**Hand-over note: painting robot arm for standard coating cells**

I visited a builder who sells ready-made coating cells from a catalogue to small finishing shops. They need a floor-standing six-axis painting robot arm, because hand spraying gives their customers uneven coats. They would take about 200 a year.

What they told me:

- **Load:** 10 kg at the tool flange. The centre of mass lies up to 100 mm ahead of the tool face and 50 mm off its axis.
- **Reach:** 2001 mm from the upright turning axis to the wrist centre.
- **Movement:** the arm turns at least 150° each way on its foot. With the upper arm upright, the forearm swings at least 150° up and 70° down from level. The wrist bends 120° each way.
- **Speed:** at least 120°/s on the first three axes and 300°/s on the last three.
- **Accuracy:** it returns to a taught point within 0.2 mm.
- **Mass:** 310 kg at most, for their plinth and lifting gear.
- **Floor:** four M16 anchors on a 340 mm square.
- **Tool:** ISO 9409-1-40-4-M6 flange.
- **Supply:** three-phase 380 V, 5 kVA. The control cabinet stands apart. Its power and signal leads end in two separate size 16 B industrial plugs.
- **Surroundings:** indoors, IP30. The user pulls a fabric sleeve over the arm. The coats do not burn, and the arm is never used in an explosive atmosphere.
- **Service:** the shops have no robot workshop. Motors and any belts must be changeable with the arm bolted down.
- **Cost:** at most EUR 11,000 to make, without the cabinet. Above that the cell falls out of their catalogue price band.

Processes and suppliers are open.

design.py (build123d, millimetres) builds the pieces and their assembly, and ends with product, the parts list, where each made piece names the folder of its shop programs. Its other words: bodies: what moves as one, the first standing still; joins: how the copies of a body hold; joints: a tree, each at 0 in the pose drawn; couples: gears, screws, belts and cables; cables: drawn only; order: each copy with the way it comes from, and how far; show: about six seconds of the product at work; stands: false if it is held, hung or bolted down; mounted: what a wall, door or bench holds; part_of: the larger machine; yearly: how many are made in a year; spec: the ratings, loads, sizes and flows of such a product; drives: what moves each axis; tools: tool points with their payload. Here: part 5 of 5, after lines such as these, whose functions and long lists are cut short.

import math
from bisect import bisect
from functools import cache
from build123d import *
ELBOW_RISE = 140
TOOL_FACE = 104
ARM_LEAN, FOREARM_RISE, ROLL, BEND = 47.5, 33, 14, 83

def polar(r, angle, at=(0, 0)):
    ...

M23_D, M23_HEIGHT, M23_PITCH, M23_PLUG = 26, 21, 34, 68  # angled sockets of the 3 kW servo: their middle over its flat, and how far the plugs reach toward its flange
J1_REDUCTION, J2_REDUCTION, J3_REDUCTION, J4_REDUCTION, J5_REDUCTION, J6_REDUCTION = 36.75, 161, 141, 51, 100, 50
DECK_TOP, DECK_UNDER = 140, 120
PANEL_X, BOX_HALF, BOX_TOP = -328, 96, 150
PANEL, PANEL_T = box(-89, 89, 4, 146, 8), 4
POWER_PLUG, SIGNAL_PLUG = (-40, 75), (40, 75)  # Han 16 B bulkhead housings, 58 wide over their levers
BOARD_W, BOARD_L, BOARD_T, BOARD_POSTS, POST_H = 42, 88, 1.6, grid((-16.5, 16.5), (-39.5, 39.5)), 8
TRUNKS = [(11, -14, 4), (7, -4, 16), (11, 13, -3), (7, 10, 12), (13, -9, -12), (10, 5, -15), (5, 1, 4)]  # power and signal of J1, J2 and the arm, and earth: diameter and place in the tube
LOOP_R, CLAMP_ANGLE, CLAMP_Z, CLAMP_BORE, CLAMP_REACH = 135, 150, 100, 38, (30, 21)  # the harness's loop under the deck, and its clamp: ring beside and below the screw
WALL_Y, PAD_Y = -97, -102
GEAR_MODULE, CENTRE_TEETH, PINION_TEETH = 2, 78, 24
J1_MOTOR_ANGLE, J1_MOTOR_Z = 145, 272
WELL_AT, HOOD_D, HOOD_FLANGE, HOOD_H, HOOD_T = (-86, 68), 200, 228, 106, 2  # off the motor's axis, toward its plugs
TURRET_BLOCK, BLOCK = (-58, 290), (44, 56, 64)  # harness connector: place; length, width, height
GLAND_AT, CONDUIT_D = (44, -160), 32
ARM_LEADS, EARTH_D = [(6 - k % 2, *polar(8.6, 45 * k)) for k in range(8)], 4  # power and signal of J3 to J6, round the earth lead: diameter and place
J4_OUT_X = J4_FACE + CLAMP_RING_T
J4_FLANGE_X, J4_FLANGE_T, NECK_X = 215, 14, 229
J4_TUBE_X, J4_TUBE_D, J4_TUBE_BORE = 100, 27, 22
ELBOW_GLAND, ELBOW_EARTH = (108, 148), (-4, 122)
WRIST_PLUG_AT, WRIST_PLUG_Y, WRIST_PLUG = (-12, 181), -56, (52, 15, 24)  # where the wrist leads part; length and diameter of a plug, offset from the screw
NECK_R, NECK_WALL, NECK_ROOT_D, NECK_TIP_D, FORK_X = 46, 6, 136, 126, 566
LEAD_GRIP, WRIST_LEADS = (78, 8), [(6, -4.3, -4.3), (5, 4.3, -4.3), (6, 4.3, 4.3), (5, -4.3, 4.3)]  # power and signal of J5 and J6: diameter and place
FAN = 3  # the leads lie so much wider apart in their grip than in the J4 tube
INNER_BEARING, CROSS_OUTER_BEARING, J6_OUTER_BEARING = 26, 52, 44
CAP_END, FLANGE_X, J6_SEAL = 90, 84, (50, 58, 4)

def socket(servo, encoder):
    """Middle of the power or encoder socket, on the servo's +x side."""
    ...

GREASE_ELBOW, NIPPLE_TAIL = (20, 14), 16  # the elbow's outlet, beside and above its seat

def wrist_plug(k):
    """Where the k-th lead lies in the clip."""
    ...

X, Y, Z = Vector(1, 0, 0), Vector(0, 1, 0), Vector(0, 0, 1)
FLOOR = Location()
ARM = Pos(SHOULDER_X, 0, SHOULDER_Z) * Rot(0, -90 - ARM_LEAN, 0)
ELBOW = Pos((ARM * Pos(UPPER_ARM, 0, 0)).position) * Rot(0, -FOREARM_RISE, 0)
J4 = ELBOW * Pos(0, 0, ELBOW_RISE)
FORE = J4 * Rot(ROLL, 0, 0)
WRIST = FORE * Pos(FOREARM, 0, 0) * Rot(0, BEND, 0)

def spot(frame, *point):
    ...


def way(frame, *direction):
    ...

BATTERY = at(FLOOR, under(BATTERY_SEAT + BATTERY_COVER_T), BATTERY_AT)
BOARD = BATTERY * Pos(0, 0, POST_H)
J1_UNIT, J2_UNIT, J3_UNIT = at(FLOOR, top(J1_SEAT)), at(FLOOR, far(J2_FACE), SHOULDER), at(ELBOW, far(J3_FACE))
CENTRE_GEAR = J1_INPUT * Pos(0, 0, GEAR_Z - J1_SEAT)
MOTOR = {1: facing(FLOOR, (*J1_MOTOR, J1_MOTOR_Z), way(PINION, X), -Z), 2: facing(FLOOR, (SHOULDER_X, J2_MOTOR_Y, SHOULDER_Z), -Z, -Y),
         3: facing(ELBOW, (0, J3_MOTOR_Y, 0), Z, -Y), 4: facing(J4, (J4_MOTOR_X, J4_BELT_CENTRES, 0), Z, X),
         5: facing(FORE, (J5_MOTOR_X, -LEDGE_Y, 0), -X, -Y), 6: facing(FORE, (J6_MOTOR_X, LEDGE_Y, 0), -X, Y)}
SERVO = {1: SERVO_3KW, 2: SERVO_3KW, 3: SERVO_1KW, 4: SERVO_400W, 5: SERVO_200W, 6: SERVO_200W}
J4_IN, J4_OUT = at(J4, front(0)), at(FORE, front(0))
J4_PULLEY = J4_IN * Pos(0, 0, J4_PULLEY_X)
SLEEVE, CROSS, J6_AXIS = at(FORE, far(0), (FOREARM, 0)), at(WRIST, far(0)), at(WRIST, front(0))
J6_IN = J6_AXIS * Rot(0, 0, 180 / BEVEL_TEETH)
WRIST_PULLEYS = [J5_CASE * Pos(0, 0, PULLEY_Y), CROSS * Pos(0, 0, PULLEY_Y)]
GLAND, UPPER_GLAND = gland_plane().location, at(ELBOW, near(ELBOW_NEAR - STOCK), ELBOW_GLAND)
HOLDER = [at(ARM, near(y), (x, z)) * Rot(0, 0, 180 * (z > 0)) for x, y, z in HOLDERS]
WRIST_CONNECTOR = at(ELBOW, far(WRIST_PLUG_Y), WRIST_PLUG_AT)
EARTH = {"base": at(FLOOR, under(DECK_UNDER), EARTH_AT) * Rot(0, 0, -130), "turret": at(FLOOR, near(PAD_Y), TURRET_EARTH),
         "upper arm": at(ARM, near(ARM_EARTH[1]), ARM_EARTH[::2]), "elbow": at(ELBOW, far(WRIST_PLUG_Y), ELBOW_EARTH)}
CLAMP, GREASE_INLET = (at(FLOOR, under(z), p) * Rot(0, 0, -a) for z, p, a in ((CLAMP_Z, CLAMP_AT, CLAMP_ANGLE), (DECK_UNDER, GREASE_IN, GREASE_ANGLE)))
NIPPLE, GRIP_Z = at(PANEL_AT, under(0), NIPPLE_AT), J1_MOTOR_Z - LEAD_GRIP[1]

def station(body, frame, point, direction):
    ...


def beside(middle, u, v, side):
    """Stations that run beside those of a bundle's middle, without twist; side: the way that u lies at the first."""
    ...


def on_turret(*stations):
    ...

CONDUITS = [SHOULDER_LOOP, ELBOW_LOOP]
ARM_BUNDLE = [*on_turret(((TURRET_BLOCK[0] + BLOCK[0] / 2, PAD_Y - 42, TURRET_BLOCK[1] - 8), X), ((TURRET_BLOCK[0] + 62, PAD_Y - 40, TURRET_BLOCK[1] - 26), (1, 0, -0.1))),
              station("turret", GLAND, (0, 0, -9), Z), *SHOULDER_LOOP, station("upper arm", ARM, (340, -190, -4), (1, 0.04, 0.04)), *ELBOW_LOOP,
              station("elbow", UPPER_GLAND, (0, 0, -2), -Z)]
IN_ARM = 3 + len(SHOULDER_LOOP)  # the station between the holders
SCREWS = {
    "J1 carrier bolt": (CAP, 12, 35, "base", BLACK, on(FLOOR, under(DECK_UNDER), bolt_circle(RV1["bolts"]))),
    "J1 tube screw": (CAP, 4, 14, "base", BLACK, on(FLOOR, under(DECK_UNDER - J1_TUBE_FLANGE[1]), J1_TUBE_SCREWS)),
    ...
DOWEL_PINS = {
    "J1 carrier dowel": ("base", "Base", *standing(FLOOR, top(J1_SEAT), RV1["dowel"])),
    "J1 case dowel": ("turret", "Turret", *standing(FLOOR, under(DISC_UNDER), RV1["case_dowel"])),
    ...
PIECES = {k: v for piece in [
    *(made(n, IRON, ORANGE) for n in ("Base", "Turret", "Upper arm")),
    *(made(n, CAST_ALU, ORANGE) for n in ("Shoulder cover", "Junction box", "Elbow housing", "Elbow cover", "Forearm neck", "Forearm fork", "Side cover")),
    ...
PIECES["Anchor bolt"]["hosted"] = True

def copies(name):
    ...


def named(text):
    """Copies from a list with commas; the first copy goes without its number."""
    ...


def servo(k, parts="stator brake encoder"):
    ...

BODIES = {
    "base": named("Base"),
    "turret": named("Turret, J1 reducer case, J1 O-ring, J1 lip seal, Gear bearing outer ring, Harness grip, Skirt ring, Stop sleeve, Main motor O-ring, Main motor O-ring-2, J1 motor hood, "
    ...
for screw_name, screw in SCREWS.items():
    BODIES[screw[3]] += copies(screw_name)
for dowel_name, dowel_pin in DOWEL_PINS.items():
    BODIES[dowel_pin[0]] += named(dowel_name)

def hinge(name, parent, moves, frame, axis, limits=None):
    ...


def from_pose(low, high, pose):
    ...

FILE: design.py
JOINTS = [
    hinge("J1", "base", "turret", J1_UNIT, Z, [-170, 170]),
    hinge("J2", "turret", "upper arm", J2_UNIT, Z, from_pose(-95, 150, -ARM_LEAN)),
    hinge("J3", "upper arm", "elbow", J3_UNIT, Z, from_pose(-180, 80, ARM_LEAN - FOREARM_RISE)),
    hinge("J4", "elbow", "forearm", J4_IN * Pos(0, 0, J4_OUT_X), Z, from_pose(-180, 180, ROLL)),
    hinge("J5", "forearm", "wrist", WRIST, Y, from_pose(-135, 135, BEND)),
    hinge("J6", "wrist", "flange", J6_AXIS * Pos(0, 0, FLANGE_X), Z, [-360, 360]),
    hinge("J1 input", "turret", "J1 input", CENTRE_GEAR, Z),
    hinge("J1 rotor", "turret", "J1 rotor", MOTOR[1], -Z),
    hinge("J2 rotor", "turret", "J2 rotor", MOTOR[2], -Z),
    hinge("J3 rotor", "elbow", "J3 rotor", MOTOR[3], -Z),
    hinge("J4 input", "elbow", "J4 input", J4_PULLEY, Z),
    hinge("J4 rotor", "elbow", "J4 rotor", MOTOR[4], Z),
    hinge("J5 input", "forearm", "J5 input", WRIST_PULLEYS[0], -Z),
    hinge("J5 rotor", "forearm", "J5 rotor", MOTOR[5], -Z),
    hinge("J6 input", "wrist", "J6 input", J6_IN * Pos(0, 0, INNER_BEARING), Z),
    hinge("cross shaft", "wrist", "cross shaft", CROSS * Pos(0, 0, INNER_BEARING), Z),
    hinge("J6 rotor", "forearm", "J6 rotor", MOTOR[6], Z),
]


def reduced(k, follower, output, ratio):
    return {"follows": follower, "drive": f"J{k}", "ratio": ratio, "between": named(f"J{k} reducer input, J{k} reducer {output}"), "unit": True}


COUPLES = [
    reduced(1, "J1 input", "carrier", -J1_REDUCTION),
    {"follows": "J1 rotor", "drive": "J1 input", "ratio": -CENTRE_TEETH / PINION_TEETH, "between": named("J1 pinion, Centre gear")},
    reduced(2, "J2 rotor", "carrier", J2_REDUCTION),
    reduced(3, "J3 rotor", "carrier", -J3_REDUCTION),
    reduced(4, "J4 input", "output", J4_REDUCTION),
    {"follows": "J4 rotor", "drive": "J4 input", "between": named("Motor pulley, J4 pulley"), "belt": "J4 belt-1"},
    reduced(5, "J5 input", "output", -J5_REDUCTION),
    {"follows": "J5 rotor", "drive": "J5 input", "between": named("Motor pulley-2, Wrist pulley"), "belt": "J5 belt-1"},
    reduced(6, "J6 input", "output", -J6_REDUCTION),
    {"follows": "cross shaft", "drive": "J6 input", "ratio": -1, "between": named("Mitre gear, Mitre gear-2")},
    {"follows": "J6 rotor", "drive": "cross shaft", "between": named("Motor pulley-3, Wrist pulley-2"), "belt": "J6 belt-1"},
]
# Rated and peak are the reducers' limits, or less where the motor gives less at 78 % (cycloidal) or 65 % (strain wave).
DRIVES = [{"joint": f"J{k}", "by": servo(k, "stator rotor"), "rated": rated, "peak": peak, "speed": speed, "brake": True, **({"with": "J5"} if k == 6 else {})}
          for k, rated, peak, speed in ((1, 910, 2450, 150), (2, 1225, 3060, 140), (3, 350, 1020, 165), (4, 39, 98, 360), (5, 28, 57, 330), (6, 11, 23, 600))]

# Bearing rings sit 0.01 tight against a shoulder, in aluminium with retaining compound; the J4 outer ring slides in and is clamped by the seal ring.
# The outer rings of the gear bearing, the J4 input bearings and the side bearing float in their seats. The faces of the J4 clamp ring and the J5 output are laid with liquid gasket.
JOINS = [[*named(pair), how] for how, pairs in {
    "press": ["J1 lip seal, Turret", "J4 lip seal, Seal ring", "J6 lip seal, Wrist cap", "Cross shaft lip seal, Bearing seat", "Harness grip, Turret", "Lead grip, Forearm fork",
              "J4 bearing inner ring, J4 flange", "Gear bearing inner ring, Centre gear", "Side bearing inner ring, Bearing seat",
              "J4 wear sleeve, J4 flange", "J4 input lip seal, Elbow housing", "J4 input lip seal-2, J4 flange", *(f"J4 input bearing inner ring-{k}, J4 reducer input" for k in (1, 2)),
              "Cable star, Conduit gland", "Cable star-2, Conduit holder", "Cable star-3, Conduit holder-2", "Cable star-4, Conduit gland-2",
              *(f"Stop pin-{k}, Turret" for k in (1, 2)), *(f"{name}, {host}" for name, (_, host, _, _) in DOWEL_PINS.items()),
              *(f"Shaft bearing outer ring-{k}, {seat}" for k, seat in enumerate(("Bearing seat", "Bearing seat", "Wrist nose", "Wrist nose"), 1)),
              *(f"Shaft bearing inner ring-{k}, {shaft}" for k, shaft in enumerate(("Cross shaft", "Cross shaft", "J6 shaft", "J6 shaft"), 1)),
              *(f"Standoff-{k}, Battery cover" for k in (1, 2, 3, 4))],
    "glue": ["Stop sleeve, J1 stop pin", "Front buffer, Stop pin", "Rear buffer, Stop pin-2"]}.items() for pair in pairs]


# ---------------------------------------------------------------- order of assembly
def put(what, frame=None, direction=Z, travel=0):
    names = named(what) if isinstance(what, str) and what[0] != "@" else [what] if isinstance(what, str) else what
    return {"put": names, **({"from": list(way(frame, direction)), "travel": travel} if frame is not None else {})}


def fasten(name, travel=0):
    _, _, length, _, _, where = SCREWS[name]
    return put(copies(name), where[0], Z, travel or length + 15)


def plugged(name, travel=20):
    """Plugs that each go in their own way."""
    return [put(plug, place, Z, travel) for plug, place in zip(copies(name), SCREWS[name][5])]


def pinned(name, travel=30):
    return put(name, DOWEL_PINS[name][3], Z, travel)


def earthed(link, travel):
    return put(f"Earth lug-{list(EARTH).index(link) + 1}", EARTH[link], Z, travel), fasten(f"{link.capitalize()} earth screw", travel)


def one_by_one(names, frame, direction, travel):
    return [put(name, frame, direction, travel) for name in names]


def group(name, *steps):
    return {"group": name, "steps": list(steps)}


def whole_servo(k):
    return put(servo(k, "stator rotor brake encoder"))


def unit(k, output):
    return named(f"J{k} reducer case, J{k} reducer {output}, J{k} reducer input")


def bearing(name, k=1):
    return [f"{name} inner ring-{k}", f"{name} outer ring-{k}"]


def looped(name):
    """An endless belt is laid over its pulleys with the motor's screws loose, then tensioned in the slots; it stands as wound, after those screws"""
    return {"put": named(name), "in_place": "wound"}


def geared_motor(k):
    """A main-axis motor with its O-ring, and the reducer's input gear bolted on its shaft."""
    ring = "Main motor O-ring-2" if k == 2 else "J3 motor O-ring"
    return group(f"J{k} motor", whole_servo(k), put(ring, MOTOR[k], Z, 70), put(f"J{k} reducer input", MOTOR[k], Z, 60), fasten(f"J{k} draw bolt"))


def motor_pulley_on(k):
    return put(f"Motor pulley-{k - 3}", MOTOR[k], Z, 35), fasten(f"J{k} motor pulley screw")


# The turret lies upside down in a turning fixture until the base has been lowered on it and bolted. The screws of neck and fork take a short key.
ORDER = [
    put("Turret"), put("J1 lip seal", FLOOR, -Z, 100), pinned("J1 case dowel"), put("J1 stop pin", FLOOR, -Z, 100), fasten("J1 stop screw"), put("Stop sleeve", FLOOR, -Z, 40),
    group("J1 reducer", put(unit(1, "carrier")), put("J1 O-ring", J1_UNIT, Z, 40), put("Centre gear", J1_UNIT, Z, 30), fasten("Centre gear screw", 50), put(bearing("Gear bearing"), J1_UNIT, Z, 30)),
    put("@J1 reducer", FLOOR, -Z, 110), fasten("J1 case bolt"), put("Skirt ring", FLOOR, -Z, 70), fasten("Skirt screw"), put("J1 carrier O-ring", FLOOR, -Z, 20),
    group("base", put("Base"), pinned("J1 carrier dowel", 60)),
    put("@base", FLOOR, -Z, 80), fasten("J1 carrier bolt", 170), put("Small O-ring", FLOOR, -Z, 140), put("J1 cable tube", FLOOR, -Z, 290), fasten("J1 tube screw", 140),
    put("Grease elbow", FLOOR, -Z, 140), *earthed("base", 140), put("Harness clamp", FLOOR, -Z, 120), fasten("Clamp screw", 120),
    put("Lifting eye, Lifting eye-2", FLOOR, Z, 40), fasten("Eye plug"), {"put": named("Harness grip"), "path": [[0, 0, 25], [*WELL_AT, 0], [0, 0, 120]]},
    group("J1 motor", whole_servo(1), put("Main motor O-ring", FLOOR, -Z, 70), put("J1 pinion", FLOOR, -Z, 60), fasten("Pinion set screw")),
    put("@J1 motor", FLOOR, Z, 300), fasten("J1 motor screw", 240), fasten("J1 grease plug"),
    group("J2 reducer", put("J2 reducer case, J2 reducer carrier"), put("J2 O-ring", J2_UNIT, Z, 40), pinned("J2 carrier dowel")),
    pinned("J2 case dowel", 60), put("@J2 reducer", FLOOR, -Y, 120), fasten("J2 case bolt", 80),
    geared_motor(2), put("@J2 motor", FLOOR, Y, 150), fasten("J2 motor screw", 220), *plugged("J2 grease plug", 60), fasten("Vent plug"),
    put("Stop pin, Stop pin-2", FLOOR, -Y, 60), put("Front buffer, Rear buffer", FLOOR, -Y, 80), fasten("Front buffer screw", 80),
    put("Harness connector", FLOOR, -Y, 60), fasten("Harness connector screw", 80), *earthed("turret", 40),
    put("Small O-ring-2", FLOOR, -Y, 30), put("Upper arm", FLOOR, -Y, 120), fasten("J2 carrier bolt", 140),
    {"put": named("Earth lug-3"), "path": [list(spot(ARM, *step) - ARM.position) for step in ((0, -15, 0), (-30, 0, 0), (0, -100, 0))]}, fasten("Upper arm earth screw", 110),
    group("J3 reducer", put("J3 reducer case, J3 reducer carrier"), put("J3 O-ring", J3_UNIT, Z, 40), pinned("J3 carrier dowel")), geared_motor(3),
    group("J4 reducer", put(unit(4, "output")), put(bearing("J4 input bearing", 1), J4, -X, 50), put(bearing("J4 input bearing", 2), J4, X, 25)),
    group("J4 flange", put("J4 flange"), put("J4 wear sleeve", J4, -X, 50), put("J4 input lip seal-2", J4, -X, 20), pinned("Neck dowel")),
    group("J4 motor", whole_servo(4), put("J4 motor bracket", J4, X, 50), fasten("J4 motor screw", 130), put([f"J4 motor nut-{k}" for k in (1, 2, 3, 4)], J4, X, 40), *motor_pulley_on(4)),
    group("elbow", put("Elbow housing"), put("Conduit gland-2", ELBOW, -Y, 60), put("Cable star-4", ELBOW, -Y, 40), *earthed("elbow", 170),
          pinned("J3 case dowel", 50), put("@J3 reducer", ELBOW, -Y, 110), fasten("J3 case bolt", 60), fasten("J3 grease plug", 130),
          put("Small O-ring-3", ELBOW, -Y, 30), put("@J3 motor", ELBOW, Y, 180), fasten("J3 motor screw", 160),
          put("J4 input lip seal", J4, X, 90), put("@J4 reducer", J4, X, 120), fasten("J4 case screw", 90),
          {"put": named("J4 pulley"), "path": [list(spot(J4, *step) - J4.position) for step in ((-125, 0, 0), (0, 130, 0))]}, fasten("J4 pulley screw", 70),
          put("Wrist connector", ELBOW, Y, 170), fasten("Wrist connector screw", 170),
          put("Pilot O-ring", J4, X, 40), put("J4 clamp ring", J4, X, 40), put(bearing("J4 bearing"), J4, X, 40), put("Nose O-ring", J4, X, 20),
          put("Seal ring", J4, X, 30), fasten("Seal ring screw"), put("J4 lip seal", J4, X, 30), put("@J4 flange", J4, X, 60), fasten("J4 output screw", 70), *plugged("J4 grease plug"),
          put("J4 cable tube", J4, X, 150), fasten("J4 tube screw", 50), put("@J4 motor", ELBOW, Y, 60), fasten("Bracket screw", 100), looped("J4 belt")),
    put("@elbow", FLOOR, Y, 60), fasten("J3 carrier bolt", 90), fasten("Hub grease plug", 120),
    # Each wrist shaft gets its first bearing on the bench; that and the second go home under a sleeve that bears on both rings.
    group("cross shaft with bearing", put("Cross shaft"), put(bearing("Shaft bearing", 1), CROSS, -Z, 30)),
    group("J6 shaft with bearing", put("J6 shaft"), put(bearing("Shaft bearing", 4), WRIST, -X, 45)),
    group("cross shaft", put("Bearing seat"), put("Wrist O-ring", CROSS, -Z, 20), put("Cross shaft lip seal", CROSS, Z, 25),
          put("@cross shaft with bearing", CROSS, -Z, 70), put(bearing("Shaft bearing", 2), CROSS, Z, 35),
          put("Shim", CROSS, -Z, 30), put("Mitre gear", CROSS, -Z, 30), fasten("Cross gear screw", 30)),
    group("tool flange", put("Tool flange"), pinned("J6 dowel")),
    group("nose", put("Wrist nose"), put("Wrist O-ring-2", WRIST, -X, 30), put("@J6 shaft with bearing", WRIST, X, 70), put(bearing("Shaft bearing", 3), WRIST, -X, 30),
          put("Shim-2", WRIST, -X, 30), put("Mitre gear-2", WRIST, -X, 30), fasten("J6 gear screw", 30),
          put("J6 reducer input", WRIST, X, 30), put("J6 hub washer", WRIST, X, 15), fasten("J6 hub screw"), put("Pilot O-ring-2", WRIST, X, 25), put("J6 reducer case, J6 reducer output", WRIST, X, 40),
          put("Wrist cap", WRIST, X, 40), fasten("J6 case screw", 50), put("J6 lip seal", WRIST, X, 20), put("@tool flange", WRIST, X, 30), fasten("Flange screw", 40)),
    group("wrist", put("Wrist body"), pinned("J5 dowel"), *plugged("Wrist grease plug"), fasten("J5 index screw")),
    *(group(f"J{k} motor", whole_servo(k), put(f"Motor plate-{k - 4}", MOTOR[k], Z, 45), fasten(f"J{k} motor screw", 110), *motor_pulley_on(k)) for k in (5, 6)),
    group("fork", put("Forearm fork"), put("Lead grip", FORE, -X, 30), put("@wrist", FORE, X, 130), put(unit(5, "output"), FORE, -Y, 60), fasten("J5 case screw"), fasten("J5 output screw", 120),
          put("@cross shaft", FORE, Y, 70), fasten("Seat screw", 60), put(bearing("Side bearing"), FORE, Y, 30), put("Bearing sleeve", FORE, Y, 50), fasten("Sleeve screw", 40),
          put("@nose", WRIST, X, 60), fasten("Nose screw", 70),
          put("Wrist pulley", FORE, -Y, 30), fasten("J5 pulley screw"), put("Wrist pulley-2", FORE, Y, 30), fasten("J6 pulley screw"),
          put("@J5 motor", FORE, -Y, 130), fasten("J5 plate screw", 40), put("@J6 motor", FORE, Y, 130), fasten("J6 plate screw", 40), looped("J5 belt"), looped("J6 belt")),
    group("neck", put("Forearm neck"), pinned("Fork dowel")),
    put("@neck", FORE, X, 30), *one_by_one(copies("Neck screw"), FORE, X, 45), fasten("J4 index screw"), put("@fork", FORE, X, 30), *one_by_one(copies("Fork screw"), FORE, X, 45),
    *(group(f"holder {k}", put(f"Conduit holder-{k}"), put(f"Cable star-{k + 1}", HOLDER[k - 1], X, 35)) for k in (1, 2)),
    put("@holder 1", FLOOR, -Y, 120), put("@holder 2", FLOOR, -Y, 120), fasten("Holder screw", 120),
    group("junction box", put("Junction box"), put("Conduit gland", GLAND, Z, 30), put("Cable star", GLAND, Z, 40)),
    put("@junction box", FLOOR, -Y, 130), fasten("Junction box screw", 120),
    {"put": named("J1 motor hood"), "path": [[0, 0, 100], [-200, 200, 0]]}, fasten("Hood screw", 360),
    put("Shoulder cover", FLOOR, Y, 180), fasten("Shoulder cover screw", 60),
    put("Elbow cover", FLOOR, Y, 100), fasten("Elbow cover screw", 110),
    put("Side cover", FORE, -Y, 40), fasten("Near cover screw", 40), put("Side cover-2", FORE, Y, 40), fasten("Far cover screw", 40),
    put("Shoulder cap, Elbow cap", FLOOR, -Y, 100), fasten("Cap screw", 100),
    group("battery", put("Battery cover"), put([f"Standoff-{k}" for k in (1, 2, 3, 4)], BATTERY, -Z, 20), put("Battery board", BATTERY, Z, 20), fasten("Board screw")),
    put("Connector plate", FLOOR, -X, 30), fasten("Panel screw"), put("Power connector, Signal connector", FLOOR, -X, 40), fasten("Connector screw", 50), put("Grease nipple", FLOOR, -X, 50),
    put("@battery", FLOOR, Z, 50), fasten("Battery cover screw", 50), put("Hatch cover", FLOOR, Y, 30), fasten("Hatch screw"),
    *one_by_one([f"Anchor {part}-{k}" for k in (1, 2, 3, 4) for part in ("washer", "bolt")], FLOOR, Z, 75),
]


# ---------------------------------------------------------------- harness
def cable(d, finish, stations):
    return {"d": d, "finish": finish, "through": [[body, [round(v, 1) for v in p], [round(v, 3) for v in w]] for body, p, w in stations]}


def plug_of(k, encoder):
    """Where a lead ends on a servo."""
    x, y, z = socket(SERVO[k], encoder)
    body = ("turret", "turret", "elbow", "elbow", "forearm", "forearm")[k - 1]
    point, direction = ((x, y, z + M23_PLUG), -Z) if k < 3 else ((x, y, z - 9), Z) if k == 4 else ((x + 6, y, z), -X)
    return station(body, MOTOR[k], point, direction)


# J1's twist is spread over the 0.9 to 1.1 m between the clamp in the base and the grip in the turret: 190 degrees a metre at most. Between them the bundle is only tied, in a sleeve.
LOOP_Z, TIED = CLAMP_Z - CLAMP_REACH[1], 0.82
J1_LOOP = [station("base", FLOOR, (*polar(LOOP_R, CLAMP_ANGLE - 60 * k), LOOP_Z - 8 * k), (*polar(1, CLAMP_ANGLE - 90 - 60 * k), -0.06 * (k > 0))) for k in range(5)]
J1_LOOP += [station("base", FLOOR, (-80, -80, 42), (-0.1, 1, 0)), station("base", FLOOR, (-50, -26, 48), (1, 0.75, 0.3)), station("turret", FLOOR, (0, 0, DECK_UNDER - 6), Z)]

def trunk(k, z):
    """The k-th cable, from a base connector round the loop and up through the J1 tube."""
    connector, (_, x, y) = (POWER_PLUG, SIGNAL_PLUG)[k % 2], TRUNKS[k]
    return [station("base", FLOOR, (PANEL_X - PANEL_T + 18, connector[0], z), X), *beside(J1_LOOP[::-1], TIED * x, TIED * y, X)[::-1], *on_turret(((x, y, GRIP_Z), Z), ((x, y, J1_MOTOR_Z), Z))]


def on_elbow(*stations):
    return [station("elbow", ELBOW, p, w) for p, w in stations]


def on_forearm(*stations):
    return [station("forearm", FORE, p, w) for p, w in stations]


def bundled(k):
    """The k-th of eight leads, from the harness connector through the conduits into the elbow, where they fan out flat between the wall and the pulley's guard."""
    lead = beside(ARM_BUNDLE, *ARM_LEADS[k][1:], Y)
    x, z = ((lead[-1][1] - ARM_BUNDLE[-1][1]).dot(way(ELBOW, axis)) for axis in (X, Z))
    return [*lead, fanned(0.47 * x, 2.2 * z)]


def fanned(y, z):
    return station("elbow", ELBOW, (ELBOW_GLAND[0] - 31, y - 46, ELBOW_GLAND[1] + z), -X)


def at_lug(link, direction):
    """Where a lead ends on an earth lug; direction is 1 if it leaves there, -1 if it arrives."""
    return station(link, EARTH[link], (16, 0, 2.6), (direction, 0, 0.4 * direction))


TO_PLUGS = [((46, -30, 152), (-1, 0.25, -0.3)), ((46, -44, 157), (-1, -0.35, 0)), ((46, -40, 145), (-1, 0.35, 1.1)), ((46, -39, 138), (-1, 0.4, 1.05))]  # where the wrist leads pass one another


def at_wrist_connector(k, end):
    """Where the k-th wrist lead meets its plug: end is 1 on the harness's side, -1 on the forearm's."""
    return "elbow", spot(WRIST_CONNECTOR, end * WRIST_PLUG[0] / 2, *wrist_plug(k)), way(ELBOW, -X)


def to_wrist(k):
    _, y, z = WRIST_LEADS[k]
    x = WRIST_PLUG_AT[0] - WRIST_PLUG[0] / 2
    return [at_wrist_connector(k, -1), *on_elbow(((x - 30 - y, -9, 144 + z), (0, 1, -0.47)), ((x, 18 + y, 131 + z), X), ((x + 64, y, ELBOW_RISE + z), X), ((J4_TUBE_X - 5, y, ELBOW_RISE + z), X)),
            *on_forearm(((NECK_X, y, z), X), ((FORK_X - 10, FAN * y, FAN * z), X), ((FORK_X + 15, FAN * y, FAN * z), X))]


def to_junction(start, z, wide):
    x, y = TURRET_BLOCK[0] - BLOCK[0] / 2, PAD_Y - 46
    return on_turret(start, ((-96, -48, z + 4), (-1, 0, -0.03)), ((-96 - wide, -100, z), -Y), ((x - 12, y, z), X), ((x, y, z), X))


# Supply: the cabinet takes 3 x 380 V, 5 kVA, through a 16 A breaker, and holds the six drives, the fused 24 V and 5 V supplies and the two-channel stop circuit, which cuts the drives and drops the brakes.
# 560 V DC link -> drives 1 and 2 (7 A rated, 21 A peak) -> power connector -> J1 and J2 power cables, 4 x 1.5 mm2 + 2 x 0.5 for the brake.
# 560 V DC link -> drive 3 (3 A, 9 A peak), drives 4 to 6 (1.4 A, 4.5 A peak) -> power connector -> arm power cable -> harness connector -> a lead to each servo, 4 x 0.5 mm2 + brake pair.
# 24 V 5 A -> one brake output for each axis (0.9, 0.9, 0.5, 0.3, 0.3, 0.3 A), in the same leads.
# Earth, 2.5 mm2: the power connector's earth poles -> the lug on the base, and -> the lug on the turret -> the lug in the upper arm -> the lug in the elbow; a lug takes both its leads in one crimp.
# The fourth core of each lead -> its servo's frame, and so the forearm. Wrist and flange hold nothing live; a gun brings its own earth lead.
# 5 V 1.2 A -> signal connector -> J1 and J2 encoder cables, and arm signal cable -> harness connector -> a lead to each encoder, with the pair of the winding's thermal protector.
# 3.6 V 0.3 mA from the battery board, fused at 100 mA -> signal connector -> the battery pair in each encoder lead.
# The J5 and J6 leads part at the wrist connector; their plugs, 15 across, pass the J4 tube one after another, so that the J4 belt or the forearm can come off.
# They twist over 0.68 m, 265 degrees a metre; they and the trunks are torsion cable for 360. The arm's leads are threaded with their plugs on, the servos' first; conduits, glands and holders are divisible, and closed round them.
# The trunks pass the J1 tube with their M23 plugs and their modules of the harness connector on. The J1 motor's plugs are screwed on above the tub's roof.
POWER, SIGNAL, EARTH_LEAD = "orange rubber", "grey rubber", "green rubber"
CABLES = [
    *(cable(CONDUIT_D, "black plastic", conduit) for conduit in CONDUITS),
    cable(TRUNKS[0][0], POWER, [*trunk(0, 78), *on_turret(((23, 33, 309), (0.93, 1, -0.3)), ((16, 96, 284), (-0.9, 1, 0))), plug_of(1, False)]),
    cable(TRUNKS[1][0], SIGNAL, [*trunk(1, 78), *on_turret(((22, 50, 304), (0.6, 1, 0)), ((8, 136, 300), (-1, 0.4, 0)), ((-44, 140, 335), (-0.25, 0, 1))), plug_of(1, True)]),
    cable(TRUNKS[2][0], POWER, [*trunk(2, 44), *on_turret(((55, 0, 312), X), ((125, 6, 316), X), ((168, 8, 360), Z), ((172, 8, 446), Z)), plug_of(2, False)]),
    cable(TRUNKS[3][0], SIGNAL, [*trunk(3, 44), *on_turret(((48, 14, 322), X), ((105, 14, 326), X), ((140, 14, 362), Z), ((140, 14, 452), Z), ((143, 48, 484), Y)), plug_of(2, True)]),
    cable(TRUNKS[4][0], POWER, [*trunk(4, 61), *to_junction(((-55, -37, 319), (-1, -0.5, -0.13)), 306, 48)]),
    cable(TRUNKS[5][0], SIGNAL, [*trunk(5, 61), *to_junction(((-34, -52, 308), (-1, -0.5, -0.26)), 290, 42)]),
    cable(4, "red rubber", [station("base", BOARD, (0, 39, BOARD_T + 8), Z), station("base", FLOOR, (PANEL_X + 50, 5, 106), Y), station("base", FLOOR, (PANEL_X - PANEL_T + 18, SIGNAL_PLUG[0], 104), -X)]),
    cable(6, "white plastic", [station("base", NIPPLE, (0, 0, -NIPPLE_TAIL), -Z), station("base", FLOOR, (-190, -48, 100), (1, 0, 0.1)), station("base", GREASE_INLET, (GREASE_ELBOW[0], 0, GREASE_ELBOW[1]), -X)]),  # grease hose
    cable(4, EARTH_LEAD, [station("base", FLOOR, (PANEL_X - PANEL_T + 18, POWER_PLUG[0], 108), X), station("base", FLOOR, (-170, 0, 108), (1, 0.4, 0)), station("base", FLOOR, (-92, 30, 98), (1, 0.7, 0)),
                          station("base", EARTH["base"], (16, 0, 2.6), (-1, 0, -1))]),
    cable(TRUNKS[6][0], EARTH_LEAD, [*trunk(6, 96), *on_turret(((-50, -47, 336), (-1, -0.25, 0)), ((-96, -53, 330), -X), ((-120, -99, 282), (-0.1, -1, 0)), ((-105, -121, 269), (0.75, 0.1, -1))), at_lug("turret", -1)]),
    cable(EARTH_D, EARTH_LEAD, [at_lug("turret", 1), *on_turret(((-50, -136, 250), (1, -0.1, 0.2))), *ARM_BUNDLE[1:IN_ARM], station("upper arm", ARM, (262, -180, -20), (0, 1, -0.2)), at_lug("upper arm", -1)]),
    cable(EARTH_D, EARTH_LEAD, [at_lug("upper arm", 1), *ARM_BUNDLE[IN_ARM:], fanned(0, -6), *on_elbow(((46, -51, 133), (-1, -0.1, -0.2))), at_lug("elbow", -1)]),
    cable(ARM_LEADS[0][0], POWER, [*bundled(0), *on_elbow(((46, -45, 127), (-1, 0.65, -0.2)), ((26, -20, 118), (-0.65, 1, -0.7)), ((-12, 31, 78), -Z)), plug_of(3, False)]),
    cable(ARM_LEADS[1][0], SIGNAL, [*bundled(1), *on_elbow(((46, -17, 128), (-0.2, 1, -0.7)), ((32, 12, 122), (-0.4, 1, -0.3)), ((4, 66, 116), Y), ((12, 95, 82), -Z)), plug_of(3, True)]),
    cable(ARM_LEADS[2][0], POWER, [*bundled(2), *on_elbow(((46, -29, 167), (-0.6, 1, 0.4)), ((-14, 70, 176), Y), ((12, 107.8, 176), X)), plug_of(4, False)]),
    cable(ARM_LEADS[3][0], SIGNAL, [*bundled(3), *on_elbow(((46, -12, 166), (-0.25, 1, 0)), ((-6, 32, 165), (-1, 0.9, 0)), ((-54, 70, 164), Y), ((-56, 102, 170), (0, 1, 0.2))), plug_of(4, True)]),
    *(cable(d, (POWER, SIGNAL)[k % 2], [*bundled(4 + k), *on_elbow(TO_PLUGS[k]), at_wrist_connector(k, 1)]) for k, (d, _, _) in enumerate(WRIST_LEADS)),
    cable(WRIST_LEADS[0][0], POWER, [*to_wrist(0), plug_of(5, False)]),
    cable(WRIST_LEADS[1][0], SIGNAL, [*to_wrist(1), *on_forearm(((700, 22, 4), (1, 0.25, 0.1))), plug_of(5, True)]),
    cable(WRIST_LEADS[2][0], POWER, [*to_wrist(2), *on_forearm(((690, 6, 16), (1, 0, 0.2)), ((750, 6, 38), X), ((812, 8, 38), X)), plug_of(6, False)]),
    cable(WRIST_LEADS[3][0], SIGNAL, [*to_wrist(3), *on_forearm(((690, -20, -4), (1, 0, -0.45)), ((750, -20, -38), X), ((812, -22, -38), X)), plug_of(6, True)]),
]

product = {
    "name": "Six-axis coating robot arm, 10 kg, 2001 mm",
    "yearly": 200,
    "pieces": PIECES,
    "bodies": BODIES,
    "joins": JOINS,
    "joints": JOINTS,
    "couples": COUPLES,
    "drives": DRIVES,
    "tools": [{"on": "Tool flange-1", "at": list(spot(WRIST, TOOL_FACE, 0, 0)), "payload_kg": 10}],
    "cables": CABLES,
    "order": ORDER,
    "stands": False,
    "mounted": ["Base-1"],
    "part_of": "guarded robot cell",
    "spec": {"grams": 275000, "volts": 380, "watts": 5000, "ip": 30, "mates": [["Tool flange-1", "PCD 40"], ["Base-1", "holes 340"]]},
    "show": [
        {"move": {"J1": -45, "J2": 62, "J3": -48, "J4": -ROLL, "J5": -64}, "seconds": 1.6},
        {"move": {"J1": 45, "J4": 50, "J5": -40, "J6": 180}, "seconds": 1.5},
        {"move": {"J2": 85, "J3": -22, "J4": -ROLL, "J5": -115}, "seconds": 0.8},
        {"move": {"J1": -45, "J4": -70, "J6": -200}, "seconds": 1.5},
        {"move": {"J1": 0, "J2": 0, "J3": 0, "J4": 0, "J5": 0, "J6": 0}, "seconds": 1.6},
    ],
}
